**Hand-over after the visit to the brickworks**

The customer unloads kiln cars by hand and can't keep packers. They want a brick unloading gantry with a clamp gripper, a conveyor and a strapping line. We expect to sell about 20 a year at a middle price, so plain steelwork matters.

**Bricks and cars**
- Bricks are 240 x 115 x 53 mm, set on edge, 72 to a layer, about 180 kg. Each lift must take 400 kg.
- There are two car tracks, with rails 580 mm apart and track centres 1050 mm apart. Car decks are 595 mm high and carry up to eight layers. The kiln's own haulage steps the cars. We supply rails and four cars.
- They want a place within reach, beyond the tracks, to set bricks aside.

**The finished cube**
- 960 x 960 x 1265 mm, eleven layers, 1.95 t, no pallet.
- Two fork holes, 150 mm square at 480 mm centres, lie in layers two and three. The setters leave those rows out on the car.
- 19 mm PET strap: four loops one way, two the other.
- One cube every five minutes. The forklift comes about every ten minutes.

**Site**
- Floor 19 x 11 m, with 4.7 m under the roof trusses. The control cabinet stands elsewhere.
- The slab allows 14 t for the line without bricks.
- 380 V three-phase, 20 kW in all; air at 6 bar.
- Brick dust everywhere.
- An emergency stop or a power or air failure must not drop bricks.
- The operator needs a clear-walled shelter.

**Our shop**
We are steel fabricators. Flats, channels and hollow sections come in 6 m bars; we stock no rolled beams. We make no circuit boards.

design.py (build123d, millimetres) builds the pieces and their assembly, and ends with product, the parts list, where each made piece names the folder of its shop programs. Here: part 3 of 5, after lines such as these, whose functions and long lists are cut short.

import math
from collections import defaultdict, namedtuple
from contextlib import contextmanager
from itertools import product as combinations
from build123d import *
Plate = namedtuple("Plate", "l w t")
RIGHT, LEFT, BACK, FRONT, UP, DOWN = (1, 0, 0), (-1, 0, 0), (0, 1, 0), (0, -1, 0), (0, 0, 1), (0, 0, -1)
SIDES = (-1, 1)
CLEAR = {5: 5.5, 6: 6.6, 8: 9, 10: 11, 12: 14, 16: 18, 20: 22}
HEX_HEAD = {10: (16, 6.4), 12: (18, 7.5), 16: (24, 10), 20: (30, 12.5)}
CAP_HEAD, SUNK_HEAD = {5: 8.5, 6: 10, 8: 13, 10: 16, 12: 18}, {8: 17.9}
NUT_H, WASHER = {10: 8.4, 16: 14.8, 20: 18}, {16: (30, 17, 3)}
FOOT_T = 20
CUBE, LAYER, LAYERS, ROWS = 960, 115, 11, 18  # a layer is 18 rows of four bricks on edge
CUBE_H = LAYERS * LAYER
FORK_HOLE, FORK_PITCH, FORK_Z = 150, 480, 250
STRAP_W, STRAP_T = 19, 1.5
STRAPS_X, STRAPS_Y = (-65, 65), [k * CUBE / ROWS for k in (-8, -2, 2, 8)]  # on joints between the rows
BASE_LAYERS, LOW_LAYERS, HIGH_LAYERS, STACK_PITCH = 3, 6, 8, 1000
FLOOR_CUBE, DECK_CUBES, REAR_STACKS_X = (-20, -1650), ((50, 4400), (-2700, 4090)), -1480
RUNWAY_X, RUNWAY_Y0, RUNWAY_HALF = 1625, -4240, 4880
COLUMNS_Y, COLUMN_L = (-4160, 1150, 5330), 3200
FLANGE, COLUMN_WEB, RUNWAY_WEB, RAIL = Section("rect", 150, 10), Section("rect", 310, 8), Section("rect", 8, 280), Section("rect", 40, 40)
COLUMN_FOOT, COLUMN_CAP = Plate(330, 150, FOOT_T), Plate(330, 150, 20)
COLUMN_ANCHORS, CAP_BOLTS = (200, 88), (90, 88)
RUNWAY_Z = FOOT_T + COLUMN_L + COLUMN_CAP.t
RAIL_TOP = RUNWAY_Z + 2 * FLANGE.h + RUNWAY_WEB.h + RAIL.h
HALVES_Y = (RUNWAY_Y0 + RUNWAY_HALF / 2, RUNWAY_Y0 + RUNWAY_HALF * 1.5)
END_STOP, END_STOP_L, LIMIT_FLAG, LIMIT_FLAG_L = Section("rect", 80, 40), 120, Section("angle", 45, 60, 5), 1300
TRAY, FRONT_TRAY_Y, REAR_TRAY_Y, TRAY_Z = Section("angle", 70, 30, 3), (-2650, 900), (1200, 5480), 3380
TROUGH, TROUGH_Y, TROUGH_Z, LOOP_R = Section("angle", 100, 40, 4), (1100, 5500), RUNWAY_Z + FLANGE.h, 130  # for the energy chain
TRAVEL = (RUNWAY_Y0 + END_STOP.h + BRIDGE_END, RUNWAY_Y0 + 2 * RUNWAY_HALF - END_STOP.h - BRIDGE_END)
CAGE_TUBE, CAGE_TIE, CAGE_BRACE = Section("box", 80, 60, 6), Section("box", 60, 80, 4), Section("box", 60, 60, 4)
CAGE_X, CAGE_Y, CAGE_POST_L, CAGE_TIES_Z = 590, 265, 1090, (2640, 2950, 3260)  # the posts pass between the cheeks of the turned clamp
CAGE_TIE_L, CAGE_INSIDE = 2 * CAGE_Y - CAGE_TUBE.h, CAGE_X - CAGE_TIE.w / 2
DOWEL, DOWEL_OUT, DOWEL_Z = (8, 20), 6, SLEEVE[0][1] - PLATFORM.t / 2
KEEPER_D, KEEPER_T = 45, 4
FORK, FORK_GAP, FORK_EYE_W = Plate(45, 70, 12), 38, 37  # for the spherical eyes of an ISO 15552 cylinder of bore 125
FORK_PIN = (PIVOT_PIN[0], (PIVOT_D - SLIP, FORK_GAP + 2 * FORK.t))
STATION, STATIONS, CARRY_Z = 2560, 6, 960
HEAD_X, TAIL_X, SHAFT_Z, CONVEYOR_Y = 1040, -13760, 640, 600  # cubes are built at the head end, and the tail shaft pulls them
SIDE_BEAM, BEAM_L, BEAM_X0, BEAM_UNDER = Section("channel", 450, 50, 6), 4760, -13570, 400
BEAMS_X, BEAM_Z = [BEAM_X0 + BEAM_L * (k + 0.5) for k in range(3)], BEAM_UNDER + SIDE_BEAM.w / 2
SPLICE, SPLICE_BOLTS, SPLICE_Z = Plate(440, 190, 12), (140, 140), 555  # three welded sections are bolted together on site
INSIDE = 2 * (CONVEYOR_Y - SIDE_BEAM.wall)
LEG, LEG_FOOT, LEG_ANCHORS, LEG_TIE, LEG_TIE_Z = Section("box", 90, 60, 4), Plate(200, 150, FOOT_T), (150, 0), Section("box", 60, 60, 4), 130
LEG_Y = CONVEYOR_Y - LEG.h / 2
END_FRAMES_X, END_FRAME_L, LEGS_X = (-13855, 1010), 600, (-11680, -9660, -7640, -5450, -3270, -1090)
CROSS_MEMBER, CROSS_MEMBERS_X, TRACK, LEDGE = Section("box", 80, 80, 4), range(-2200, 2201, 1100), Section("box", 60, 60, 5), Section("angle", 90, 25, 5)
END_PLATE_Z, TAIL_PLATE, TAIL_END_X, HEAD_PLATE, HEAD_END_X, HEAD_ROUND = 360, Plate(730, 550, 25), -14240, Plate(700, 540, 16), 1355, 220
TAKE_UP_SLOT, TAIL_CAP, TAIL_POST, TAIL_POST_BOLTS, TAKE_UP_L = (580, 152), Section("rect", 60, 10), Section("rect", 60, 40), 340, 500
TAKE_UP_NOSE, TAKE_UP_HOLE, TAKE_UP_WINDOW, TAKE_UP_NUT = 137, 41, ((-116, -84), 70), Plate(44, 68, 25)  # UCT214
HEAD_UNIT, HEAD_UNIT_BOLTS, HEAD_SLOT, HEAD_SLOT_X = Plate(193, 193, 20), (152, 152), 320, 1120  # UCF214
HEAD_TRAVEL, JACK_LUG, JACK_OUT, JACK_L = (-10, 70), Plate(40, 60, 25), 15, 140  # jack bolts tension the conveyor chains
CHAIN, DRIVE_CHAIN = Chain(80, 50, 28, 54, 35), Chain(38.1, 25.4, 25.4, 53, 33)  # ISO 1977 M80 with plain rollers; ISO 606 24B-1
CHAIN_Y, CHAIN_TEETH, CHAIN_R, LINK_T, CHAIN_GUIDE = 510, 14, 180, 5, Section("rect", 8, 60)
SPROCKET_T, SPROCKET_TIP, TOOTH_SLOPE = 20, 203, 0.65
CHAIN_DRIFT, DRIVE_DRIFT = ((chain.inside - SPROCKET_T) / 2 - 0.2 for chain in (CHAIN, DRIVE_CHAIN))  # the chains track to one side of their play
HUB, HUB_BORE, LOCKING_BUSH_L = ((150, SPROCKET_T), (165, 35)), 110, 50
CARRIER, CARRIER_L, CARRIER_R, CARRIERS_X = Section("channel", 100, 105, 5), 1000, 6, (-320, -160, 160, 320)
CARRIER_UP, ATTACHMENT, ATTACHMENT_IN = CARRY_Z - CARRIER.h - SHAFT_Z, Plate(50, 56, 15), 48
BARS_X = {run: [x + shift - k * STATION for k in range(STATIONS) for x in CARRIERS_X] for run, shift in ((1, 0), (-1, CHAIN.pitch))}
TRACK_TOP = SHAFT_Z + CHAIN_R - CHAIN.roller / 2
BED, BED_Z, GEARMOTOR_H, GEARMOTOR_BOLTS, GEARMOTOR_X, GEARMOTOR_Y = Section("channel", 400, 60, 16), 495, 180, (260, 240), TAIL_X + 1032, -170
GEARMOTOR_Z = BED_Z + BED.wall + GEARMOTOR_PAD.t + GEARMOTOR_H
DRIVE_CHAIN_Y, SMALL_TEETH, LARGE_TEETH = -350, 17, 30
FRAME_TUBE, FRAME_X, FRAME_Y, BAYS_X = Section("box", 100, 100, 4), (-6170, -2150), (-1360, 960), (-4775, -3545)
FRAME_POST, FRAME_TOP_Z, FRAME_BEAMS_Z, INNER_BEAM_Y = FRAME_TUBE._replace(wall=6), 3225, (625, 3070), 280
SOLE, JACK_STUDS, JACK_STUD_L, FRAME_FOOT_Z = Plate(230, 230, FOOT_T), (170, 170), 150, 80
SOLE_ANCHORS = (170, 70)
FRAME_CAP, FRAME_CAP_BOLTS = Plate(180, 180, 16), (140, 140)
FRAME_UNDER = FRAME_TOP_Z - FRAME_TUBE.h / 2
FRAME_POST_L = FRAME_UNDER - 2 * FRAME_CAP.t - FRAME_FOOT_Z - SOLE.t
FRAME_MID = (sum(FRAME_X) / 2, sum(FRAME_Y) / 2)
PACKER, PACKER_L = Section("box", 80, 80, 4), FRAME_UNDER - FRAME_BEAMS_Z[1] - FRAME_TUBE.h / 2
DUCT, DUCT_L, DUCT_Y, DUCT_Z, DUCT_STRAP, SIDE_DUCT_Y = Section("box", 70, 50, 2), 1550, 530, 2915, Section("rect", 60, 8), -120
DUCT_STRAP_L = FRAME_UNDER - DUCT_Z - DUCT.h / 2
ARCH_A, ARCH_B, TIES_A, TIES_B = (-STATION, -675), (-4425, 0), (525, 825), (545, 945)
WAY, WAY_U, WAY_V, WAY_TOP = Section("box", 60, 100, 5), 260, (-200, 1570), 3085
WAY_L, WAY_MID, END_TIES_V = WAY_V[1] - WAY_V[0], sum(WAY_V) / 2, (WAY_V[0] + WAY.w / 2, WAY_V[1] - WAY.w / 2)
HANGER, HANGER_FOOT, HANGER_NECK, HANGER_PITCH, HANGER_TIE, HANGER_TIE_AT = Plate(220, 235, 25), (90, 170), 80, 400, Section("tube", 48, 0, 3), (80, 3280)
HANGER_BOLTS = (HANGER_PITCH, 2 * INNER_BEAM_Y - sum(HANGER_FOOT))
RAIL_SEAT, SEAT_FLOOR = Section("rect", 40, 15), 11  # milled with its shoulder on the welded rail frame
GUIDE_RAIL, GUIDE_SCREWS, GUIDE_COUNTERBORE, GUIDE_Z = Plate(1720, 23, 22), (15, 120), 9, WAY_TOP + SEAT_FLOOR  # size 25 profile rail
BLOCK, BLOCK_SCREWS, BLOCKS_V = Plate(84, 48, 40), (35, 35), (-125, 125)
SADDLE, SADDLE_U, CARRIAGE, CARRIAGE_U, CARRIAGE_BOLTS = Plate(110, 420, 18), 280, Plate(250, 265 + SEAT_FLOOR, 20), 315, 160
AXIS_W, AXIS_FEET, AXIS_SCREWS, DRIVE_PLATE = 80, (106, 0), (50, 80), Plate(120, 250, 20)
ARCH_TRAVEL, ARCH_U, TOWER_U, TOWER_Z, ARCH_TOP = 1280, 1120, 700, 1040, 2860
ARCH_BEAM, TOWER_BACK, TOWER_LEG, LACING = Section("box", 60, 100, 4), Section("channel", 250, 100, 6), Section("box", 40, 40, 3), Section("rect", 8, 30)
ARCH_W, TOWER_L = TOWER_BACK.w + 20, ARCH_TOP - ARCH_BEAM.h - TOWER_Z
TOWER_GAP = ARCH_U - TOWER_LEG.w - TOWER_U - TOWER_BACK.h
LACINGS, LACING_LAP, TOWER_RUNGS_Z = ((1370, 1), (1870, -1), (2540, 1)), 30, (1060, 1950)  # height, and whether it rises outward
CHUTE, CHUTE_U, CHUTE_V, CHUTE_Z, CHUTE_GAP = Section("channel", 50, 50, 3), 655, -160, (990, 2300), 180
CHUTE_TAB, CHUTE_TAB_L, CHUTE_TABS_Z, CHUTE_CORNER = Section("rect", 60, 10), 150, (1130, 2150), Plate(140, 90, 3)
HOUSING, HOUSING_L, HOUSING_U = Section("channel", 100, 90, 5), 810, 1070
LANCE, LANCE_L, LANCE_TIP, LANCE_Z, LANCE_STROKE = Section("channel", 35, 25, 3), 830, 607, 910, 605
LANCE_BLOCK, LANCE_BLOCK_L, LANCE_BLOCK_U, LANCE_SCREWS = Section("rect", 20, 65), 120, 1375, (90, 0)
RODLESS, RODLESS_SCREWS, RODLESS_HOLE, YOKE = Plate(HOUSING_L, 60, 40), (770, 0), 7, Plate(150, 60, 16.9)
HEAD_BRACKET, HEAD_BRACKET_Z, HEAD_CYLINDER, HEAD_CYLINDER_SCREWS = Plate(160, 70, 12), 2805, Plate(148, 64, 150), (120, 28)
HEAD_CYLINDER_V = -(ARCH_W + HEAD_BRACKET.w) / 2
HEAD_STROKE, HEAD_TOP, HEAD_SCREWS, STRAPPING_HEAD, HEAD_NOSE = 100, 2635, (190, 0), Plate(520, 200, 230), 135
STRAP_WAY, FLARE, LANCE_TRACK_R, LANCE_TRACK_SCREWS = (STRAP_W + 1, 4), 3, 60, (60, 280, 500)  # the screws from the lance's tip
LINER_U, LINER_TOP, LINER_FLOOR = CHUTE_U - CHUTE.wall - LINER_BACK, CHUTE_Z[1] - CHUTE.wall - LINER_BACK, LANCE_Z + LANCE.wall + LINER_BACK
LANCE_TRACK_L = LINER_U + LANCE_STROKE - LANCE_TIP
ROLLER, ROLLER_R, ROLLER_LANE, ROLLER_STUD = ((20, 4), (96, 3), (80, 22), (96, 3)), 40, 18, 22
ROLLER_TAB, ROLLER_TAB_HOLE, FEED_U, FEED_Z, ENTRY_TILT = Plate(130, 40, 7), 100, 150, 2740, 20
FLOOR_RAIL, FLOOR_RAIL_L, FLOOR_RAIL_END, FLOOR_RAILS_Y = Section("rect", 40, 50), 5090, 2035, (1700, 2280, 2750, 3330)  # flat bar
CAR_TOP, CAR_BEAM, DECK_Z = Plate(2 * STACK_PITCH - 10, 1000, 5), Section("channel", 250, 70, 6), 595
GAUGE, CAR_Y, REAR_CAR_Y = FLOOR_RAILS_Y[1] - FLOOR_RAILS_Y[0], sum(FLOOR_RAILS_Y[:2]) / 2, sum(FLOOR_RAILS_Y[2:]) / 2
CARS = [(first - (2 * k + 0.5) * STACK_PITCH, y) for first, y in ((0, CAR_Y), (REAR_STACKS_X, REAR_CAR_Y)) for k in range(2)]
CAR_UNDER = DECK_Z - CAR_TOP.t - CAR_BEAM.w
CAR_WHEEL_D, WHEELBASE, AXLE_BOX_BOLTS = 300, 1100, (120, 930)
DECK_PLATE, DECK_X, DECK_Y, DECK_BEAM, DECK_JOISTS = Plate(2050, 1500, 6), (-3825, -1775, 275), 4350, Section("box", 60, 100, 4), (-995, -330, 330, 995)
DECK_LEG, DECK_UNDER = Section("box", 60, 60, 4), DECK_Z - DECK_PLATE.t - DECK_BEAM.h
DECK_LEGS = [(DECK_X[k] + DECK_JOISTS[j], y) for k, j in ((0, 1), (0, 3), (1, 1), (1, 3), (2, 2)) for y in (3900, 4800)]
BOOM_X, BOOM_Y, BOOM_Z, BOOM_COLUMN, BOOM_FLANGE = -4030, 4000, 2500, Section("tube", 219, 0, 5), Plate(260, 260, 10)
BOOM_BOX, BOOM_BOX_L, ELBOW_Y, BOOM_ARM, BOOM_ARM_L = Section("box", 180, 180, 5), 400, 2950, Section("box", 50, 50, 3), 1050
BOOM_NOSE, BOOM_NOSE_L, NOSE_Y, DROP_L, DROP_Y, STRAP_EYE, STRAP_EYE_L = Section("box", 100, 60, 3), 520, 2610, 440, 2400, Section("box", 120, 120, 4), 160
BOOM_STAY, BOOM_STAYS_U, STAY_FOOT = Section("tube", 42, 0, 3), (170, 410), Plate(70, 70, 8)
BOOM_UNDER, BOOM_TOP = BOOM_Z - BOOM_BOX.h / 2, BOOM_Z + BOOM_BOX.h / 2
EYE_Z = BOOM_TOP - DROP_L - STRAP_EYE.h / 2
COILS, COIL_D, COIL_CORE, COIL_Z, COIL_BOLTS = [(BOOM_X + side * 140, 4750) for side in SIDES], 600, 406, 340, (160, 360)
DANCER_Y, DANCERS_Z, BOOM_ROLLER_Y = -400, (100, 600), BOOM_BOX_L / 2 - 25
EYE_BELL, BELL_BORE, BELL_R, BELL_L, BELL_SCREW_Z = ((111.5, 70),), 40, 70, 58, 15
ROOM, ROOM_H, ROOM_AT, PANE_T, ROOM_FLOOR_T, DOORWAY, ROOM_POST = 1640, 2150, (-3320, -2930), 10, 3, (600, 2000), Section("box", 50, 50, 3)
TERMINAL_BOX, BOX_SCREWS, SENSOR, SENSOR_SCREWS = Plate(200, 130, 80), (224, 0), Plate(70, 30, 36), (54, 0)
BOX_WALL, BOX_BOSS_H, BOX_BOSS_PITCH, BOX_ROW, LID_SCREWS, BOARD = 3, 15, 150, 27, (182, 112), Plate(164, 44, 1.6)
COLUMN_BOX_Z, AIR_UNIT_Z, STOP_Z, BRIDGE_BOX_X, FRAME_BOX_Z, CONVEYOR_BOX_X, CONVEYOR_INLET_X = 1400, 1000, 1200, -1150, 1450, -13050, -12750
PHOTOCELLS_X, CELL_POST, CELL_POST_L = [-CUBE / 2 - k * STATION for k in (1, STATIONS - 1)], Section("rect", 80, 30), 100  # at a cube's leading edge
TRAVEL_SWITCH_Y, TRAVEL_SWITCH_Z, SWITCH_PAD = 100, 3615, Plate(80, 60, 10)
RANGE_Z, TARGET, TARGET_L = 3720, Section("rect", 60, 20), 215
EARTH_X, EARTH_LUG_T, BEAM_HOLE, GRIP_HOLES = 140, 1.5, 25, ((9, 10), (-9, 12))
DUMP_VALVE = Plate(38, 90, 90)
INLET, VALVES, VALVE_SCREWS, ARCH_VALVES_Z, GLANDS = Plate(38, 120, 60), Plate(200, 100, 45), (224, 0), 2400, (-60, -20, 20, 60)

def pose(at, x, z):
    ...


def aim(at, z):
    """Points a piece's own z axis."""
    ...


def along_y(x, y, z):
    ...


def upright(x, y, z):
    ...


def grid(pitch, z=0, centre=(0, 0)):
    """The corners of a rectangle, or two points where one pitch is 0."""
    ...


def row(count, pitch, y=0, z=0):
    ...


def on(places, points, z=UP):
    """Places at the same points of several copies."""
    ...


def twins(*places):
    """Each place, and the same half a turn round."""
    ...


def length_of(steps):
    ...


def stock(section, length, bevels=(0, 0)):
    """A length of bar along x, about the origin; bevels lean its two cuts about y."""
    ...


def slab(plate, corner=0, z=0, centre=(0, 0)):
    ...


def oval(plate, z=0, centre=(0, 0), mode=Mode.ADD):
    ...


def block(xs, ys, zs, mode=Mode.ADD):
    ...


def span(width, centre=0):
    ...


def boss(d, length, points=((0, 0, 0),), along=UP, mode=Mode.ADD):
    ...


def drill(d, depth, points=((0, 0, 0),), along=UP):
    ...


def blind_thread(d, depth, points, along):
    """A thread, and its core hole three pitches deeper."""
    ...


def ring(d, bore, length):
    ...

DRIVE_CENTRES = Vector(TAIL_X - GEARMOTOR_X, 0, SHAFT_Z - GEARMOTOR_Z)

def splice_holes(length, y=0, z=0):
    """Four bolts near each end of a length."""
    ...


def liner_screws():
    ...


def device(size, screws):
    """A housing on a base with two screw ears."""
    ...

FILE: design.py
def make_supply_inlet():
    with BuildPart() as inlet:
        device(INLET, SENSOR_SCREWS)
        block(span(28), span(INLET.w - 10), (INLET.t - 15, INLET.t), Mode.SUBTRACT)
        for x in (-8, 0, 8):
            boss(4, 12, [(x, -48 + 14 * k, INLET.t - 15) for k in range(3)])  # motors
            boss(1.6, 12, [(x, 6 * k, INLET.t - 15) for k in range(9)])
    return inlet.part


def make_air_unit():
    with BuildPart() as unit:
        device(Plate(TERMINAL_BOX.l, 70, 70), BOX_SCREWS)
        boss(56, 220, [(x, -70, 38) for x in (-65, 0, 65)], BACK)
    return unit.part


def make_dump_valve():
    with BuildPart() as valve:
        device(DUMP_VALVE, SENSOR_SCREWS)
        boss(24, DUMP_VALVE.t + 40)  # silencer
    return valve.part


def make_valve_terminal():
    with BuildPart() as valves:
        device(VALVES, VALVE_SCREWS)
    return valves.part


def make_limit_switch():
    with BuildPart() as switch:
        device(SENSOR, SENSOR_SCREWS)
    return switch.part


def make_photocell():
    with BuildPart() as cell:
        device(SENSOR, SENSOR_SCREWS)
        boss(18, SENSOR.w / 2 + 4, [(0, 0, 25)], FRONT)
    return cell.part


def make_range_sensor():
    """Measures the bridge's place along the runway, whatever the wheels slip."""
    with BuildPart() as sensor:
        device(SENSOR, SENSOR_SCREWS)
        boss(18, 21, [(0, 0, 24)], RIGHT)
    return sensor.part


def make_cell_post():
    with BuildPart() as post:
        stock(CELL_POST, CELL_POST_L)
        blind_thread(6, 10, grid(SENSOR_SCREWS[::-1], 0, (CELL_POST_L / 2, 0)), LEFT)
    return post.part


def make_switch_pad():
    """About its switch, which stands at the front edge."""
    with BuildPart() as pad:
        slab(SWITCH_PAD, 5, centre=(0, (SWITCH_PAD.w - SENSOR.w) / 2))
        drill(6, SWITCH_PAD.t, grid(SENSOR_SCREWS))
    return pad.part


def make_earth_lug():
    with BuildPart() as lug:
        boss(12, EARTH_LUG_T)
        block(span(6), (0, 22), (0, EARTH_LUG_T))
        block(span(6), (10, 22), (0, 6))
        drill(CLEAR[6], EARTH_LUG_T)
    return lug.part


def make_grommet(d, wall, holes):
    """Split rubber, a little larger than its hole, so that it grips its cables."""
    with BuildPart() as grommet:
        boss(d + 10, 5)
        boss(d + 0.8, wall, along=DOWN)
        for x, cable_d in holes:
            drill(cable_d, wall + 5, [(x, 0, -wall)])
    return grommet.part


def make_stop_button():
    with BuildPart() as button:
        device(Plate(SENSOR.l, 70, 50), SENSOR_SCREWS)
        boss(22, 62)
        boss(40, 14, [(0, 0, 62)])
    return button.part


# ---------------------------------------------------------------- Bricks


def bricks(height, fork_holes=False):
    with BuildPart() as stack:
        slab(Plate(CUBE, CUBE, height))
        for x in span(FORK_PITCH) if fork_holes else ():
            block(span(FORK_HOLE, x), span(CUBE), span(FORK_HOLE, FORK_Z), Mode.SUBTRACT)
    return stack.part


def make_brick_cube():
    return bricks(CUBE_H, True)


def make_brick_base():
    return bricks(BASE_LAYERS * LAYER, True)


def make_brick_layer():
    return bricks(LAYER)


def make_low_brick_stack():
    return bricks(LOW_LAYERS * LAYER)


def make_high_brick_stack():
    return bricks(HIGH_LAYERS * LAYER)


def make_cube_straps():
    """Six separate loops, drawn as one piece."""
    around, high = span(CUBE + 2 * STRAP_T), (-STRAP_T, CUBE_H + STRAP_T)
    with BuildPart() as straps:
        for x in STRAPS_X:
            block(span(STRAP_W, x), around, high)
        for y in STRAPS_Y:
            block(around, span(STRAP_W, y), high)
        block(span(CUBE), span(CUBE), (0, CUBE_H), Mode.SUBTRACT)
    return straps.part


# ---------------------------------------------------------------- Standard parts


def hexagon(flats, height, z=0, mode=Mode.ADD):
    with BuildSketch(Plane.XY.offset(z)) as sketch:
        RegularPolygon(flats / 2, 6, major_radius=False)
    extrude(sketch.sketch, amount=height, mode=mode)


def make_bolt(d, length):
    with BuildPart() as bolt:
        hexagon(*HEX_HEAD[d])
        boss(d, length, along=DOWN)
    return bolt.part


def make_screw(d, length):
    with BuildPart() as screw:
        boss(CAP_HEAD[d], d)
        hexagon(0.8 * d, d / 2, d / 2, Mode.SUBTRACT)
        boss(d, length, along=DOWN)
    return screw.part


def make_countersunk_screw(d, length):
    with BuildPart() as screw:
        Cone(d / 2, SUNK_HEAD[d] / 2, (SUNK_HEAD[d] - d) / 2, align=(Align.CENTER, Align.CENTER, Align.MAX))
        boss(d, length, along=DOWN)
        hexagon(0.6 * d, d / 2, -d / 2, Mode.SUBTRACT)
    return screw.part


def make_washer(d):
    return ring(*WASHER[d])


def make_dowel():
    with BuildPart() as dowel:
        boss(*DOWEL)
    return dowel.part


def make_stud(d, length):
    with BuildPart() as stud:
        boss(d, length, along=DOWN)
    return stud.part


def make_nut(d):
    with BuildPart() as nut:
        hexagon(HEX_HEAD[d][0], NUT_H[d])
        drill(d, NUT_H[d])
    return nut.part


def make_key(key):
    with BuildPart() as piece:
        oval(Plate(key.l, key.w, key.h))
    return piece.part


def make_floor_anchor_bolt():
    """Stud, washer and nut as far as they stand above the floor."""
    with BuildPart() as anchor:
        boss(16, FOOT_T + 28)
        boss(30, 3, [(0, 0, FOOT_T)])
        hexagon(HEX_HEAD[16][0], NUT_H[16], FOOT_T + 3)
    return anchor.part


# ---------------------------------------------------------------- Every copy, in the order of assembly

PLACES, BODIES, SEAMS, STEPS, MOUNTED = defaultdict(list), defaultdict(list, frame=[]), [], [[]], []
OWN, AGAINST = "along its own z", "against its own z"


def way_in(way, travel):
    if isinstance(way, str):
        return {"in_place": way}
    return {"path": way} if isinstance(way, list) else {"from": list(way), "travel": travel}


def put(piece, places, way=UP, body="frame", travel=300, singly=False, **joins):
    """Adds copies and their steps. way: where they come from, or a list of moves; weld=[...] and the like join them to those copies that they touch."""
    names, steps = [], defaultdict(list)
    for place in places:
        PLACES[piece].append(place)
        names.append(f"{piece}-{len(PLACES[piece])}")
        own = tuple(round(c * (1 if way == OWN else -1), 4) + 0 for c in place.z_axis.direction)
        steps[names[-1] if singly else "", own if way in (OWN, AGAINST) else None].append(names[-1])
    STEPS[-1] += [{"put": copies, **way_in(own or way, travel)} for (_, own), copies in steps.items()]
    BODIES[body] += names
    SEAMS.extend((names[:], others[:], kind) for kind, others in joins.items())
    return names


def splice(copies):
    SEAMS.append((copies, copies, "weld"))
    return copies


def fasten(piece, places, body="frame", under=()):
    """Screws go in along their axes; under an overhang, given by the y of its middle, they come down beside it."""
    length = piece.partition("x")[2]
    travel = int(length) + 5 if length.isdigit() else 50
    if not under:
        return put(piece, places, OWN, body, travel)
    halves = {side: [place for place in places if side * min((place.position.Y - y for y in under), key=abs) > 0] for side in SIDES}
    return [copy for side, half in halves.items() for copy in put(piece, half, [[0, 0, travel], [0, side * 130, 0], [0, 0, 400]], body)]


def anchor(feet, pitch, under=()):
    MOUNTED.extend(feet + fasten("Floor anchor bolt", on(where(feet), grid(pitch)), under=under))


def where(copies):
    return [PLACES[piece][int(number) - 1] for piece, _, number in (copy.rpartition("-") for copy in copies)]


@contextmanager
def group(name, way=UP, travel=4000):
    """What is put inside is built aside, and then comes in as one."""
    STEPS.append([])
    yield
    steps = STEPS.pop()
    STEPS[-1] += [{"group": name, "steps": steps}, {"put": ["@" + name], **way_in(way, travel)}]


def wire_up(piece, places, screws, body="frame"):
    copies = put(piece, places, OWN, body, 120)
    fasten("Screw M6x12", on(places, grid(screws, 6)), body)
    return copies


def retain(hub, washer, screw, end, body):
    """A washer and a screw in the shaft's end draw a keyed hub against its collar."""
    put(washer, on([hub], [(0, 0, 0)], DOWN), OWN, body, 50)
    fasten(screw, on([hub], [(0, 0, -end.washer_t)], DOWN), body)


def keep(ends, body):
    put("Pin keeper", ends, OWN, body, 30)
    fasten("Bolt M12x25", on(ends, [(0, 0, KEEPER_T)]), body)


def pin_forks(middles, body, piece="Fork pin"):
    """Each pin goes in along its place's z."""
    half = FORK_GAP / 2 + FORK.t
    put(piece, on(middles, [(0, 0, half - length_of(FORK_PIN))]), AGAINST, body, 100)
    keep(on(middles, [(0, 0, half)]), body)


def fit_rollers(places, wall, body="frame"):
    put("Strap roller", places, OWN, body, ROLLER_STUD + 5)
    fasten("Nut M10", on(places, [(0, 0, -wall)], DOWN), body)


def fit_box(place, body="frame"):
    wire_up("Terminal box", [place], BOX_SCREWS, body)
    for piece, y in (("Terminal strip", -BOX_ROW), ("Remote IO board", BOX_ROW)):
        put(piece, [place * Pos(0, y, BOX_BOSS_H)], OWN, body, 100)
    put("Screw M5x12", on([place], grid((BOX_BOSS_PITCH, 2 * BOX_ROW), BOX_BOSS_H + BOARD.t)), OWN, body, 100)
    put("Terminal box lid", [place * Pos(0, 0, TERMINAL_BOX.t)], OWN, body, 50)
    fasten("Screw M5x12", on([place], grid(LID_SCREWS, TERMINAL_BOX.t + BOX_WALL)), body)
    put("Earth lug", [place * Pos(EARTH_X, 0)], OWN, body, 100)
    fasten("Screw M6x8", [place * Pos(EARTH_X, 0, EARTH_LUG_T)], body)


STATION_PLACES = {"first": Pos(*ARCH_A), "second": Pos(*ARCH_B) * Rot(0, 0, 90)}
ARCH_PLACES = {"first": STATION_PLACES["first"], "second": STATION_PLACES["second"] * Rot(0, 0, 180)}
AXIS_Z = WAY_TOP - WAY.h
ENTRY_ROLLER = Pos(-ARCH_U - ROLLER_TAB_HOLE, -(TOWER_BACK.w - TOWER_LEG.w) / 2, FEED_Z - 35) * Rot(-ENTRY_TILT, 0, 180) * Pos(0, 0, ROLLER_TAB.t / 2)
FEED_ROLLER = pose((-FEED_U - ROLLER_R, CHUTE_V + ROLLER_LANE, FEED_Z - ROLLER_R), DOWN, FRONT)


def erect_strapping_frame():
    caps = []
    for name, y in zip(("front", "rear"), FRAME_Y):
        soles = put("Sole plate", [Pos(x, y) for x in FRAME_X])
        anchor(soles, SOLE_ANCHORS)
        MOUNTED.extend(put("Stud M20x150", on(where(soles), grid(JACK_STUDS, JACK_STUD_L))))
        put("Nut M20", on(where(soles), grid(JACK_STUDS, FRAME_FOOT_Z - NUT_H[20])))
        with group(name + " trestle"):
            posts = put("Frame post", [upright(x, y, FRAME_FOOT_Z + SOLE.t + FRAME_POST_L / 2) for x in FRAME_X])
            ties = put("Frame tie", [Pos(FRAME_MID[0], y, z) for z in FRAME_BEAMS_Z[name == "rear":]], FRONT, weld=posts)
            put("Frame foot", [Pos(x, y, FRAME_FOOT_Z) for x in FRAME_X], DOWN, weld=posts)
            caps += put("Post cap", [Pos(x, y, FRAME_UNDER - 2 * FRAME_CAP.t) for x in FRAME_X], weld=posts)
            put("Frame packer", [upright(x, y, FRAME_UNDER - PACKER_L / 2) for x in BAYS_X], weld=ties)
        put("Nut M20", on(where(soles), grid(JACK_STUDS, FRAME_FOOT_Z + SOLE.t)))
    with group("top frame"):
        cross = put("Frame cross beam", [along_y(x, FRAME_MID[1], FRAME_TOP_Z) for x in FRAME_X + BAYS_X])
        long = put("Frame long beam", [Pos(FRAME_MID[0], y, FRAME_TOP_Z) for y in FRAME_Y], weld=cross)
        bays = [(outer + inner) / 2 for outer, inner in zip(FRAME_X, BAYS_X)]
        inner = put("Frame inner beam", [Pos(x, side * INNER_BEAM_Y, FRAME_TOP_Z) for x in bays for side in SIDES], weld=cross)
        put("Frame pad", [Pos(x, y, FRAME_UNDER - FRAME_CAP.t) for x in FRAME_X for y in FRAME_Y], DOWN, weld=long)
        middles = (ARCH_A[0], ARCH_B[0] - sum(TIES_B) / 2)
        hangers = put("Hanger", [Pos(x, 0) * place for middle in middles for x in span(HANGER_PITCH, middle) for place in twins(aim((-HANGER.t / 2, -INNER_BEAM_Y, WAY_TOP), RIGHT))], DOWN, weld=inner)
        put("Hanger tie", [Pos(x, side * INNER_BEAM_Y - HANGER_TIE_AT[0], HANGER_TIE_AT[1]) for x in middles for side in SIDES], weld=hangers)
        hung = [(x, side * DUCT_Y) for x in (FRAME_X[0], BAYS_X[0]) for side in SIDES] + [(FRAME_X[1], SIDE_DUCT_Y + side * DUCT_Y) for side in SIDES]
        straps = put("Duct strap", [upright(x, y, FRAME_UNDER - DUCT_STRAP_L / 2) for x, y in hung], DOWN, weld=cross)
        put("Cable duct", [*(Pos(bays[0], side * DUCT_Y, DUCT_Z) for side in SIDES), along_y(FRAME_X[1], SIDE_DUCT_Y, DUCT_Z)], DOWN, weld=straps)
        put("Cable duct", [along_y(FRAME_X[1], SIDE_DUCT_Y, FRAME_UNDER + FRAME_TUBE.h + DUCT.h / 2)], weld=cross)
    fasten("Bolt M12x30", on(where(caps), grid(FRAME_CAP_BOLTS, 2 * FRAME_CAP.t)))


def hang_rail_frames():
    """Each is welded, milled and railed on its own, and bolted under its hangers with shims."""
    level = WAY_TOP - WAY.h / 2
    for (name, station), ties_v in zip(STATION_PLACES.items(), (TIES_A, TIES_B)):
        lines = [station * along_y(side * WAY_U, WAY_MID, 0) for side in SIDES]
        with group(name + " rail frame", [[0, 0, -400], [0, -3200, 0]] if name == "second" else [[0, 0, -400], [-1000, 0, 0], [0, -3200, 0]]):
            ties = put("Way tie", [station * Pos(0, v, level) for v in ties_v + END_TIES_V])
            ways = put("Way beam", on(lines, [(0, 0, level)]), weld=ties)
            put("Rail seat", on(lines, [(0, 0, WAY_TOP + RAIL_SEAT.h / 2)]), weld=ways)
            rails = put("Profile rail", on(lines, [(0, 0, GUIDE_Z)]))
            fasten("Screw M6x20", on(where(rails), row(*GUIDE_SCREWS, z=GUIDE_RAIL.t - GUIDE_COUNTERBORE)))
        middle = (station * Pos(0, sum(ties_v) / 2, AXIS_Z)).position
        fasten("Bolt M12x120", on([Pos(middle)], grid(HANGER_BOLTS), DOWN))


def hang_arch(name):
    station, place, arch = STATION_PLACES[name], ARCH_PLACES[name], name + " arch"

    def both(*places):
        return [place * each for each in twins(*places)]

    def toward(frame, way):
        return tuple(round(c) for c in (frame * Pos(*way)).position - frame.position)

    front, behind = toward(place, FRONT), toward(station, FRONT)
    blocks = put("Rail block", [station * along_y(side * WAY_U, v, GUIDE_Z) for side in SIDES for v in BLOCKS_V], behind, arch, 400)
    with group(name + " traverse", DOWN, 400):
        put("Traverse axis", [station * Pos(0, 0, AXIS_Z)])
        put("Traverse slider", [station * Pos(0, 0, ARCH_TOP + DRIVE_PLATE.t)], DOWN, arch)
    fasten("Screw M8x20", on([station * Pos(0, v, AXIS_Z) for v in END_TIES_V], grid(AXIS_FEET, -12), DOWN))
    beam_z, mid_z, leg_u, leg_v = ARCH_TOP - ARCH_BEAM.h / 2, TOWER_Z + TOWER_L / 2, ARCH_U - TOWER_LEG.w / 2, (TOWER_BACK.w - TOWER_LEG.w) / 2
    gap_u, cylinder = TOWER_U + TOWER_BACK.h + TOWER_GAP / 2, place * Pos(0, HEAD_CYLINDER_V, HEAD_BRACKET_Z)
    housings = [place * pose((side * HOUSING_U, CHUTE_V, TOWER_Z), (side, 0, 0), DOWN) for side in SIDES]
    with group(arch, [[0, 0, -270], *([[-1600, 0, 0]] if name == "first" else []), [0, -3200, 0]]):
        beams = put("Arch beam", both(Pos(0, (ARCH_W - ARCH_BEAM.w) / 2, beam_z)), UP, arch)
        put("Arch beam end", both(along_y(ARCH_U - ARCH_BEAM.w / 2, 0, beam_z)), UP, arch, weld=beams)
        backs = put("Tower back", both(pose((TOWER_U, 0, mid_z), UP, RIGHT)), DOWN, arch, weld=beams)
        legs = put("Tower leg", both(*(upright(leg_u, side * leg_v, mid_z) for side in SIDES)), DOWN, arch, weld=beams)
        for side in SIDES:
            lacings = [place * pose((end * gap_u, side * (TOWER_BACK.w + LACING.w) / 2, z), (end, 0, rise), (-end * rise, 0, 1)) * Rot(90 - 90 * rise, 0, 0) for end in SIDES for z, rise in LACINGS]
            put("Tower lacing", lacings, toward(place, (0, side, 0)), arch, weld=backs + legs)
        sills = put("Tower sill", both(*(Pos(gap_u, side * leg_v, TOWER_RUNGS_Z[0]) for side in SIDES)), DOWN, arch, weld=backs + legs)
        put("Tower rung", both(*(aim((leg_u, 0, z), RIGHT) for z in TOWER_RUNGS_Z)), OWN, arch, weld=legs)
        put("Carriage plate", both(aim((CARRIAGE_U - CARRIAGE.t / 2, 0, ARCH_TOP + CARRIAGE.w / 2), RIGHT)), UP, arch, weld=beams)
        put("Drive plate", [place * Pos(0, 0, ARCH_TOP)], UP, arch, weld=beams)
        put("Head bracket", [cylinder], front, arch, weld=beams)
        put("Roller tab", [place * roller * Pos(0, 0, -ROLLER_TAB.t) for roller in (ENTRY_ROLLER, FEED_ROLLER)], front, arch, weld=beams + legs)
        put("Lance housing", housings, DOWN, arch, weld=sills + backs)
        tabs = put("Chute tab", [place * aim((side * TOWER_U, -(TOWER_BACK.w + CHUTE_TAB.h) / 2, z), FRONT) for side in SIDES for z in CHUTE_TABS_Z], front, arch, weld=backs)
        chutes = put("Side chute", [place * pose((side * CHUTE_U, CHUTE_V, sum(CHUTE_Z) / 2), UP, (-side, 0, 0)) for side in SIDES], front, arch, weld=tabs)
        chutes += put("Top chute", [place * pose((side * (CHUTE_U + CHUTE_GAP) / 2, CHUTE_V, CHUTE_Z[1]), (side, 0, 0), DOWN) for side in SIDES], front, arch, weld=chutes)
        corners = [place * Pos(side * CHUTE_U, CHUTE_V - CHUTE.w / 2, CHUTE_Z[1]) * pose((0, 0, 0), x, FRONT) for side, x in zip(SIDES, (DOWN, LEFT))]
        put("Chute corner", corners, front, arch, weld=chutes)
    for side in SIDES:
        put("Strap track", [place * pose((side * LINER_U, CHUTE_V, LINER_TOP), (side, 0, 0), (0, -side, 0))], toward(place, (-side, 0, -1)), arch, 120)
    fasten("Screw M5x10", on(where(chutes[:2]), liner_screws(), DOWN), arch)
    saddles = both(Pos(SADDLE_U, 0, GUIDE_Z + BLOCK.t))
    put("Saddle", saddles, UP, arch)
    fasten("Screw M6x25", on(where(blocks), grid(BLOCK_SCREWS, BLOCK.t + SADDLE.t)), arch)
    fasten("Bolt M10x30", on(saddles, grid((0, CARRIAGE_BOLTS), SADDLE.t, (CARRIAGE_U - SADDLE_U, 0))), arch)
    fasten("Screw M8x35", on([place], grid(AXIS_SCREWS, ARCH_TOP), DOWN), arch)
    fit_rollers([place * ENTRY_ROLLER, place * FEED_ROLLER], ROLLER_TAB.t, arch)
    rod = place * Pos(0, HEAD_CYLINDER_V, HEAD_TOP)
    with group(name + " head cylinder", front, 300):
        put("Head cylinder", [cylinder], UP, arch)
        put("Head cylinder rod", [rod], DOWN, name + " head")
    fasten("Screw M8x25", on([cylinder], grid(HEAD_CYLINDER_SCREWS, HEAD_BRACKET.t)), arch)
    put("Strapping head", [place * Pos(0, CHUTE_V, HEAD_TOP)], front, name + " head")
    fasten("Bolt M10x30", on([rod], grid(HEAD_SCREWS, 16)), name + " head")
    for side, hand, housing in zip(SIDES, ("left", "right"), housings):
        with group(f"{name} {hand} lance cylinder", DOWN, 120):
            put("Lance cylinder", [housing * Pos(0, 0, HOUSING.wall)], UP, arch)
            put("Lance cylinder yoke", [place * Pos(side * LANCE_BLOCK_U, CHUTE_V, LANCE_Z + LANCE.wall + LANCE_BLOCK.h)], DOWN, f"{name} {hand} lance")
    fasten("Screw M6x14", on(housings, grid(RODLESS_SCREWS), DOWN), arch)
    valves = station * pose((TOWER_U + TOWER_BACK.wall, 0, ARCH_VALVES_Z), UP, RIGHT)
    put("Valve terminal", [valves], OWN, arch, 450)
    put("Screw M6x12", on([valves], grid(VALVE_SCREWS, 6)), OWN, arch, 450)

def fit_lances(name):
    for side, hand in zip(SIDES, ("left", "right")):
        lance, line = f"{name} {hand} lance", ARCH_PLACES[name] * pose((0, CHUTE_V, LANCE_Z), (side, 0, 0), UP)
        with group(lance, [[0, 0, -50], [-300 * round(c) for c in ARCH_PLACES[name].y_axis.direction]]):
            put("Lance", [line * Pos(LANCE_TIP + LANCE_L / 2, 0)], UP, lance)
            put("Lance track", [line * aim((LANCE_TIP + LANCE_TRACK_L, 0, LINER_FLOOR - LANCE_Z), BACK)], UP, lance)
            fasten("Screw M5x10", on([line], [(LANCE_TIP + u, 0, 0) for u in LANCE_TRACK_SCREWS], DOWN), lance)
            put("Lance spacer", [line * Pos(LANCE_BLOCK_U, 0, LANCE.wall + LANCE_BLOCK.h / 2)], UP, lance)
        fasten("Screw M6x80", on([line], grid(LANCE_SCREWS, 0, (LANCE_BLOCK_U, 0)), DOWN), lance)


def mount_sprocket(piece, place, body, way, shaft=()):
    plate_wheel = piece == "Conveyor sprocket"
    with group(f"sprocket {len(PLACES['Locking bush']) + 1}", way, 600):
        hub = put("Sprocket hub" if plate_wheel else piece, [place], UP, body)
        if plate_wheel:
            put(piece, [place], AGAINST, body, weld=hub)
        return put("Locking bush", [place], OWN, body, clamp=[*hub, *shaft])


def jack_place(side, back):
    """On a jack bolt's axis, back from its tip."""
    return pose((HEAD_X - HEAD_UNIT.l / 2 - back, side * (CONVEYOR_Y + HEAD_PLATE.t + JACK_OUT), SHAFT_Z), (0, side, 0), LEFT)


TAIL_Y = CONVEYOR_Y + TAIL_PLATE.t / 2
HOME_SWITCH = Pos(min(BARS_X[1]), CARRIER_L / 2 + 20 + SENSOR.w / 2, BEAM_UNDER + SIDE_BEAM.w + SWITCH_PAD.t)


def weld_conveyor_section(middle):
    def within(xs):
        return [x for x in xs if min(BEAMS_X, key=lambda other: abs(other - x)) == middle]

    tail_end, head_end = middle == BEAMS_X[0], middle == BEAMS_X[-1]
    legs_x = within([*LEGS_X, *(x for frame in END_FRAMES_X for x in span(END_FRAME_L, frame))])
    feet = put("Leg foot", [Pos(x, side * LEG_Y) for x in legs_x for side in SIDES])
    legs = put("Conveyor leg", [place * upright(0, 0, (BEAM_UNDER + FOOT_T) / 2) for place in where(feet)], weld=feet)
    put("Leg tie", [along_y(x, 0, LEG_TIE_Z) for x in legs_x], LEFT, travel=150, weld=legs)
    put("End frame tie", [Pos(x, side * LEG_Y, LEG_TIE_Z) for x in within(END_FRAMES_X) for side in SIDES], travel=400, weld=legs)
    beams = []
    for piece, turn, inward in (("Side beam", 0, BACK), ("Wired side beam" if tail_end else "Side beam", 180, FRONT)):
        side = Pos(middle, 0) * Rot(0, 0, turn)
        beams += put(piece, [side * aim((0, -CONVEYOR_Y, BEAM_Z), BACK)], travel=500, weld=legs)
        put("Return ledge", [side * pose((0, -INSIDE / 2, SHAFT_Z - CHAIN_R - CHAIN.roller / 2), LEFT, DOWN)], inward, weld=beams)
    members = []
    for x in reversed(CROSS_MEMBERS_X):
        if tail_end and x == CROSS_MEMBERS_X[0]:
            bed = put("Motor bed", [along_y(GEARMOTOR_X, 0, BED_Z)], LEFT, travel=1200, weld=beams)
            put("Gearmotor pad", [Pos(GEARMOTOR_X, GEARMOTOR_Y, BED_Z + BED.wall)], travel=500, weld=bed)
        members += put("Cross member", [along_y(middle + x, 0, TRACK_TOP - TRACK.h - CROSS_MEMBER.h / 2)], LEFT, travel=x + BEAM_L / 2 + 100, weld=beams)
    tracks = put("Chain track", [Pos(middle, side * CHAIN_Y, TRACK_TOP - TRACK.h / 2) for side in SIDES], weld=members)
    put("Chain guide", [Pos(middle, side * (CHAIN_Y + (TRACK.w + CHAIN_GUIDE.w) / 2), TRACK_TOP) for side in SIDES], weld=tracks)
    if tail_end:
        put("Switch pad", [HOME_SWITCH * Pos(0, 0, -SWITCH_PAD.t)], weld=beams)
    for side in SIDES:
        if head_end:
            plate = put("Head plate", [aim((HEAD_X, side * (CONVEYOR_Y + HEAD_PLATE.t / 2) + HEAD_PLATE.t / 2, SHAFT_Z), FRONT)], (0, side, 0), weld=beams + legs)
            put("Jack lug", [jack_place(side, -HEAD_TRAVEL[0])], (0, side, 0), weld=plate)
        if tail_end:
            plate = put("Tail plate", [aim((TAIL_END_X, side * TAIL_Y + TAIL_PLATE.t / 2, SHAFT_Z), FRONT)], (0, side, 0), weld=beams + legs)
            put("Tail cap", [Pos(TAIL_END_X + TAIL_PLATE.l / 2, side * TAIL_Y, END_PLATE_Z + TAIL_PLATE.w + TAIL_CAP.h / 2)], weld=plate)
    put("Cell post", [upright(x, CONVEYOR_Y - SIDE_BEAM.h / 2, BEAM_UNDER + SIDE_BEAM.w + CELL_POST_L / 2) for x in within(PHOTOCELLS_X)], weld=beams)
    return feet


def build_conveyor():
    feet = []
    for k, middle in enumerate(BEAMS_X):
        with group(f"conveyor section {k + 1}", travel=1100):
            feet += weld_conveyor_section(middle)
    splices = [aim((x + BEAM_L / 2, side * INSIDE / 2, SPLICE_Z), (0, -side, 0)) for x in BEAMS_X[:-1] for side in SIDES]
    put("Splice plate", splices, OWN, travel=100)
    fasten("Bolt M12x25", on(splices, splice_holes(SPLICE.l, z=-SIDE_BEAM.wall), DOWN))
    # Drive
    motor = Pos(GEARMOTOR_X, GEARMOTOR_Y, GEARMOTOR_Z - GEARMOTOR_H)
    small_wheel = aim((GEARMOTOR_X, DRIVE_CHAIN_Y + SPROCKET_T / 2, GEARMOTOR_Z), FRONT)
    put("Beam grommet", [aim((CONVEYOR_BOX_X, INSIDE / 2, BEAM_Z), FRONT)], FRONT, press=["Wired side beam-1"])
    with group("conveyor drive", travel=600):
        put("Conveyor gearmotor", [motor])
        output = put("Conveyor gearmotor output", on([small_wheel], [(0, 0, length_of(HUB))], DOWN), FRONT, "conveyor motor")
        mount_sprocket("Motor sprocket", small_wheel, "conveyor motor", FRONT, output)
    fasten("Bolt M16x40", on([motor], grid(GEARMOTOR_BOLTS, 20)))
    # Head end: the shaft is threaded through the plates and its sprockets
    wheels = [aim((HEAD_X, side * (CHAIN_Y + SPROCKET_T / 2) + CHAIN_DRIFT, SHAFT_Z), (0, -side, 0)) for side in SIDES]
    bushes = [mount_sprocket("Conveyor sprocket", place, "head shaft", UP)[0] for place in wheels]
    shaft = put("Head shaft", [along_y(HEAD_X, 0, SHAFT_Z)], FRONT, "head shaft", 1500, clamp=bushes)
    for side in SIDES:
        place = aim((HEAD_X, side * (CONVEYOR_Y + HEAD_PLATE.t), SHAFT_Z), (0, side, 0))
        with group(f"head bearing {side:+}", (0, side, 0), 150):
            put("Head bearing housing", [place])
            put("Head bearing insert", [place * Pos(0, 0, 2)], OWN, "head shaft", clamp=shaft)
        fasten("Bolt M16x60", on([place], grid(HEAD_UNIT_BOLTS, HEAD_UNIT.t)))
        put("Washer M16", on([place], grid(HEAD_UNIT_BOLTS, -HEAD_PLATE.t), DOWN), OWN, travel=30)
        put("Nut M16", on([place], grid(HEAD_UNIT_BOLTS, -HEAD_PLATE.t - WASHER[16][2]), DOWN), OWN, travel=30)
        with group(f"jack bolt {side:+}", LEFT, 60):
            put("Bolt M16x140", [jack_place(side, JACK_L)])
            put("Nut M16", [jack_place(side, JACK_LUG.t - HEAD_TRAVEL[0])], RIGHT)
    # Tail end: the shaft slides into the slots with its take-up units
    nut_x = TAIL_X + TAKE_UP_WINDOW[0][0]
    with group("tail shaft", LEFT, 800):
        shaft = put("Tail shaft", [along_y(TAIL_X, 0, SHAFT_Z)], UP, "tail shaft")
        mount_sprocket("Drive sprocket", aim((TAIL_X, DRIVE_CHAIN_Y - SPROCKET_T / 2, SHAFT_Z), BACK), "tail shaft", FRONT, shaft)
        for side, place in zip(SIDES, wheels):
            mount_sprocket("Conveyor sprocket", Pos(TAIL_X - HEAD_X, 0) * place, "tail shaft", (0, side, 0), shaft)
            with group(f"take-up {side:+}", (0, side, 0), 150):
                put("Take-up housing", [aim((TAIL_X, side * TAIL_Y, SHAFT_Z), (0, side, 0))])
                put("Take-up insert", [aim((TAIL_X, side * (TAIL_Y - 35), SHAFT_Z), (0, side, 0))], OWN, "tail shaft", clamp=shaft)
                put("Take-up nut", [aim((nut_x, side * TAIL_Y, SHAFT_Z), RIGHT)], (0, side, 0))
                put("Stud M20x500", [aim((nut_x + TAKE_UP_NUT.t - TAKE_UP_L, side * TAIL_Y, SHAFT_Z), LEFT)], LEFT)
    posts = [pose((TAIL_END_X - TAIL_POST.h / 2, side * TAIL_Y, SHAFT_Z), UP, LEFT) for side in SIDES]
    put("Nut M20", on(posts, [(0, 0, -TAIL_POST.h / 2 - NUT_H[20])]), LEFT)
    put("Tail post", posts, LEFT)
    fasten("Bolt M10x55", on(posts, grid((TAIL_POST_BOLTS, 0), TAIL_POST.h / 2)))
    put("Nut M20", on(posts, [(0, 0, TAIL_POST.h / 2)]), LEFT)
    # Chains, carriers and their load
    put("Drive chain", [pose((GEARMOTOR_X, DRIVE_CHAIN_Y + DRIVE_DRIFT, GEARMOTOR_Z), DRIVE_CENTRES, FRONT)], "wound")
    for side, (loop, run) in zip(SIDES, (("Conveyor chain", "Carrying chain run"), ("Rear conveyor chain", "Rear carrying chain run"))):
        chain = aim((TAIL_X, side * CHAIN_Y, SHAFT_Z), FRONT)
        put(loop, [chain], "wound")
        put(run, [chain], "wound", "carriers")
    loaded = [along_y(x, 0, SHAFT_Z + CARRIER_UP) for x in BARS_X[1]]
    returning = [pose((x, 0, SHAFT_Z - CARRIER_UP), BACK, DOWN) for x in BARS_X[-1]]
    for places, body in ((returning, "frame"), (loaded, "carriers")):
        bars = put("Carrier bar", places, OWN, body, 150)
        put("Screw M10x20", on(places, grid((2 * (CHAIN_Y - ATTACHMENT_IN), 0), CARRIER.wall)), OWN, body, 120)
    fit_box(aim((CONVEYOR_BOX_X, CONVEYOR_Y, BEAM_Z), BACK))
    wire_up("Supply inlet", [aim((CONVEYOR_INLET_X, CONVEYOR_Y, BEAM_Z), BACK)], SENSOR_SCREWS)
    wire_up("Photocell", [Pos(post.position) * Pos(0, 0, CELL_POST_L / 2) for post in PLACES["Cell post"]], SENSOR_SCREWS)
    wire_up("Limit switch", [HOME_SWITCH], SENSOR_SCREWS)
    put("Brick base", [Pos(0, 0, CARRY_Z)], UP, "carriers", rests=bars)
    cubes = put("Brick cube", [Pos(-k * STATION, 0, CARRY_Z) for k in range(1, STATIONS)], UP, "carriers", rests=bars)
    put("Cube straps", where(cubes[1:]), "tied", "carriers", tie=cubes)
    return feet


def lay_yard():
    rails = splice(put("Floor rail", [Pos(FLOOR_RAIL_END - (k + 0.5) * FLOOR_RAIL_L, y, FLOOR_RAIL.h / 2) for y in FLOOR_RAILS_Y for k in range(3)], singly=True))
    MOUNTED.extend(rails)
    beam_z = CAR_UNDER + CAR_BEAM.w / 2
    tops = []
    for k, at in enumerate(CARS):
        car = Pos(*at)
        with group(f"kiln car {k + 1}", travel=200):
            sides = put("Car side", [car * place for place in twins(aim((0, CAR_TOP.w / 2, beam_z), FRONT))])
            cross = put("Car cross beam", [car * place for place in twins(*(aim((u - CAR_BEAM.h, 0, beam_z), RIGHT) for u in (CAR_TOP.l / 6, CAR_TOP.l / 2)))], weld=sides)
            tops += put("Car top", [car * Pos(0, 0, DECK_Z - CAR_TOP.t)], weld=sides + cross)
            wheelsets = [car * Pos(u, 0, FLOOR_RAIL.h + CAR_WHEEL_D / 2) for u in span(WHEELBASE)]
            for wheelset in wheelsets:
                put("Car wheelset", [wheelset], DOWN, rests=[rail for rail, at in zip(rails, where(rails)) if abs(at.position.X - wheelset.position.X) < FLOOR_RAIL_L / 2])
            axles = [car * Pos(u, 0, CAR_UNDER) for u in span(WHEELBASE)]
            fasten("Bolt M10x30", on(axles, grid(AXLE_BOX_BOLTS, -14), DOWN))
            fasten("Nut M10", on(axles, grid(AXLE_BOX_BOLTS, CAR_BEAM.wall)))
    feet = put("Deck foot", [Pos(*at) for at in DECK_LEGS])
    legs = put("Deck leg", [upright(*at, (DECK_UNDER + FOOT_T) / 2) for at in DECK_LEGS], weld=feet)
    anchor(feet, LEG_ANCHORS)
    plates = []
    for k, x in enumerate(DECK_X):
        joists = put("Deck joist", [along_y(x + u, DECK_Y, DECK_UNDER + DECK_BEAM.h / 2) for u in DECK_JOISTS], weld=legs)
        edges = put("Deck edge", [Pos(x, y, DECK_UNDER + DECK_BEAM.h / 2) for y in span(DECK_PLATE.w - DECK_BEAM.w, DECK_Y)], weld=joists)
        plates += put("Deck plate" if k else "Coil deck plate", [Pos(x, DECK_Y, DECK_Z - DECK_PLATE.t)], weld=edges)
    splice(plates)
    splice([f"Deck edge-{k + 1}" for k in range(2 * len(DECK_X))])
    # The boom leads both straps from their coils over the stacks
    boom = Pos(BOOM_X, BOOM_Y)
    foot = put("Boom flange", [boom * Pos(0, 0, DECK_Z)], weld=plates)
    column = put("Boom column", [boom * upright(0, 0, (DECK_Z + BOOM_UNDER) / 2)], weld=foot)
    cap = put("Boom flange", [boom * Pos(0, 0, BOOM_UNDER - BOOM_FLANGE.t)], weld=column)
    head = put("Boom box", [along_y(BOOM_X, BOOM_Y, BOOM_Z)], weld=cap)
    arms = put("Boom arm", [along_y(x, (BOOM_Y + ELBOW_Y) / 2, BOOM_Z) for x in span(BOOM_BOX.w + BOOM_ARM.w, BOOM_X)], weld=head)
    elbow = put("Boom box", [pose((BOOM_X, ELBOW_Y, BOOM_Z), FRONT, UP)], weld=arms)
    nose = put("Boom bracket", [along_y(BOOM_X, NOSE_Y, BOOM_TOP + BOOM_NOSE.h / 2)], weld=elbow)
    drop = put("Boom drop", [upright(BOOM_X, DROP_Y, BOOM_TOP - DROP_L / 2)], DOWN, weld=nose)
    put("Strap eye", [along_y(BOOM_X, DROP_Y, EYE_Z)], DOWN, weld=drop)
    feet = put("Stay foot", [boom * Pos(u, 0, DECK_Z) for u in BOOM_STAYS_U], weld=plates)
    stays = put("Boom stay", [boom * upright(u, 0, (DECK_Z + STAY_FOOT.t + BOOM_TOP) / 2) for u in BOOM_STAYS_U], weld=feet)
    put("Boom bracket", [boom * Pos((BOOM_NOSE_L - BOOM_BOX.w) / 2 + 15, 0, BOOM_TOP + BOOM_NOSE.h / 2)], weld=head + stays)
    for side in SIDES:
        fit_rollers(on(where(head + elbow), [(BOOM_ROLLER_Y, side * (BOOM_BOX.w / 2 - BOOM_BOX.wall), 0)], (0, -side, 0)), BOOM_BOX.wall)
    bells = put("Eye bell", [aim((BOOM_X, DROP_Y + side * (STRAP_EYE_L / 2 - length_of(EYE_BELL)), EYE_Z), (0, side, 0)) for side in SIDES], OWN, travel=100)
    for side in SIDES:
        fasten("Screw M6x20", on(where(bells), [(side * STRAP_EYE.w / 2, 0, BELL_SCREW_Z)], (side, 0, 0)))
    coils = put("Strap dispenser", [Pos(*at, DECK_Z) for at in COILS])
    fasten("Bolt M10x30", on(where(coils), grid(COIL_BOLTS, 14)))
    fasten("Nut M10", on(where(coils), grid(COIL_BOLTS, -DECK_PLATE.t), DOWN))
    front, rear = ([Pos(first - k * STACK_PITCH, y, DECK_Z) for k in range(count)] for first, y, count in ((0, CAR_Y, 3), (REAR_STACKS_X, REAR_CAR_Y, 4)))
    put("Low brick stack", front[:2], rests=tops)
    put("High brick stack", front[2:] + rear, rests=tops)
    put("Brick cube", [Pos(*at, DECK_Z) for at in DECK_CUBES], rests=plates)
    room = Pos(*ROOM_AT)
    pane_z, corner = ROOM_FLOOR_T + ROOM_H / 2, (ROOM - ROOM_POST.w) / 2 - PANE_T
    jamb = PANE_T / 2 + ROOM / 4 - (DOORWAY[0] + ROOM_POST.w) / 2  # at the doorway's free edge
    walls = [room * Rot(0, 0, 90 * k) * aim((ROOM / 2 - PANE_T, PANE_T / 2, pane_z), RIGHT) for k in range(4)]
    floor = put("Room floor", [room])
    MOUNTED.extend(floor)
    posts = put("Room post", [room * Rot(0, 0, 90 * k) * upright(corner, corner, pane_z) for k in range(4)] + [room * upright(corner, jamb, pane_z)], glue=floor)
    panes = put("Room door wall", walls[:1], glue=floor + posts) + put("Room wall", walls[1:], OWN, travel=100, glue=floor + posts)
    put("Room roof", [room * Pos(0, 0, ROOM_FLOOR_T + ROOM_H)], glue=panes + posts)
    MOUNTED.extend(put("Brick cube", [Pos(*FLOOR_CUBE)]))


def erect_runways():
    stands = [Pos(side * RUNWAY_X, y) for side in SIDES for y in COLUMNS_Y]
    middle = FOOT_T + COLUMN_L / 2
    feet = put("Column foot", stands)
    webs = put("Column web", [place * upright(0, 0, middle) for place in stands], weld=feet)
    flanges = put("Column flange", [place * each for place in stands for each in twins(pose(((COLUMN_WEB.w + FLANGE.h) / 2, 0, middle), UP, RIGHT))], OWN, travel=100, weld=webs + feet)
    caps = put("Column cap", [place * Pos(0, 0, FOOT_T + COLUMN_L) for place in stands], weld=webs + flanges)
    anchor(feet, COLUMN_ANCHORS, under=COLUMNS_Y)
    for side, name in zip(SIDES, ("left", "right")):

        def halves(z):
            return [along_y(side * RUNWAY_X, y, z) for y in HALVES_Y]

        with group(name + " runway", travel=400):
            near, far = halves(RUNWAY_Z + FLANGE.h / 2)
            lower = splice(put("Front runway flange", [near]) + put("Rear runway flange", [far]))
            web = splice(put("Runway web", halves(RUNWAY_Z + FLANGE.h + RUNWAY_WEB.h / 2), singly=True, weld=lower))
            upper = splice(put("Top runway flange", halves(RAIL_TOP - RAIL.h - FLANGE.h / 2), singly=True, weld=web))
            if side < 0:
                for piece, ends in (("Front cable tray", FRONT_TRAY_Y), ("Rear cable tray", REAR_TRAY_Y)):
                    put(piece, [along_y(RUNWAY_WEB.w / 2 + TRAY.w - RUNWAY_X, sum(ends) / 2, TRAY_Z)], RIGHT, weld=web)
                put("Chain trough", [along_y(FLANGE.w / 2 + TROUGH.w - RUNWAY_X, sum(TROUGH_Y) / 2, TROUGH_Z - TROUGH.wall)], RIGHT, weld=lower)
                flags_y = [limit + end * (TRAVEL_SWITCH_Y - LIMIT_FLAG_L / 2) for end, limit in zip(SIDES, TRAVEL)]
                put("Limit flag", [pose((FLANGE.w / 2 - RUNWAY_X, y, RAIL_TOP - RAIL.h - FLANGE.h + LIMIT_FLAG.h), BACK, DOWN) for y in flags_y], RIGHT, weld=upper)
                put("Range target", [upright(-RUNWAY_X - (FLANGE.w + TARGET.w) / 2, RUNWAY_Y0 + 2 * RUNWAY_HALF - TARGET.h, RAIL_TOP - RAIL.h - FLANGE.h + TARGET_L / 2)], LEFT, weld=upper)
            rail = splice(put("Runway rail", halves(RAIL_TOP - RAIL.h / 2), singly=True, weld=upper))
            put("End stop", [upright(side * RUNWAY_X, y, RAIL_TOP + END_STOP_L / 2) for y in span(2 * RUNWAY_HALF - END_STOP.h, RUNWAY_Y0 + RUNWAY_HALF)], weld=rail)
    fasten("Bolt M16x30", on(where(caps), grid(CAP_BOLTS, COLUMN_CAP.t + FLANGE.h)))
    fit_box(aim((-RUNWAY_X, COLUMNS_Y[1] + COLUMN_WEB.h / 2, COLUMN_BOX_Z), BACK))
    for piece, y, z, screws in (("Supply inlet", COLUMNS_Y[1], STOP_Z, SENSOR_SCREWS), ("Air unit", COLUMNS_Y[1], AIR_UNIT_Z, BOX_SCREWS), ("Stop button", COLUMNS_Y[0], STOP_Z, SENSOR_SCREWS)):
        wire_up(piece, [aim((-RUNWAY_X, y + COLUMN_WEB.h / 2, z), BACK)], screws)


def cage_corners(x, z):
    return twins(*(Pos(x, side * CAGE_Y, z) for side in SIDES))


HOIST_SWITCH = along_y(-CAGE_INSIDE - SENSOR.w / 2, 0, CAGE_TIES_Z[-1] + CAGE_TIE.h / 2 + SWITCH_PAD.t)
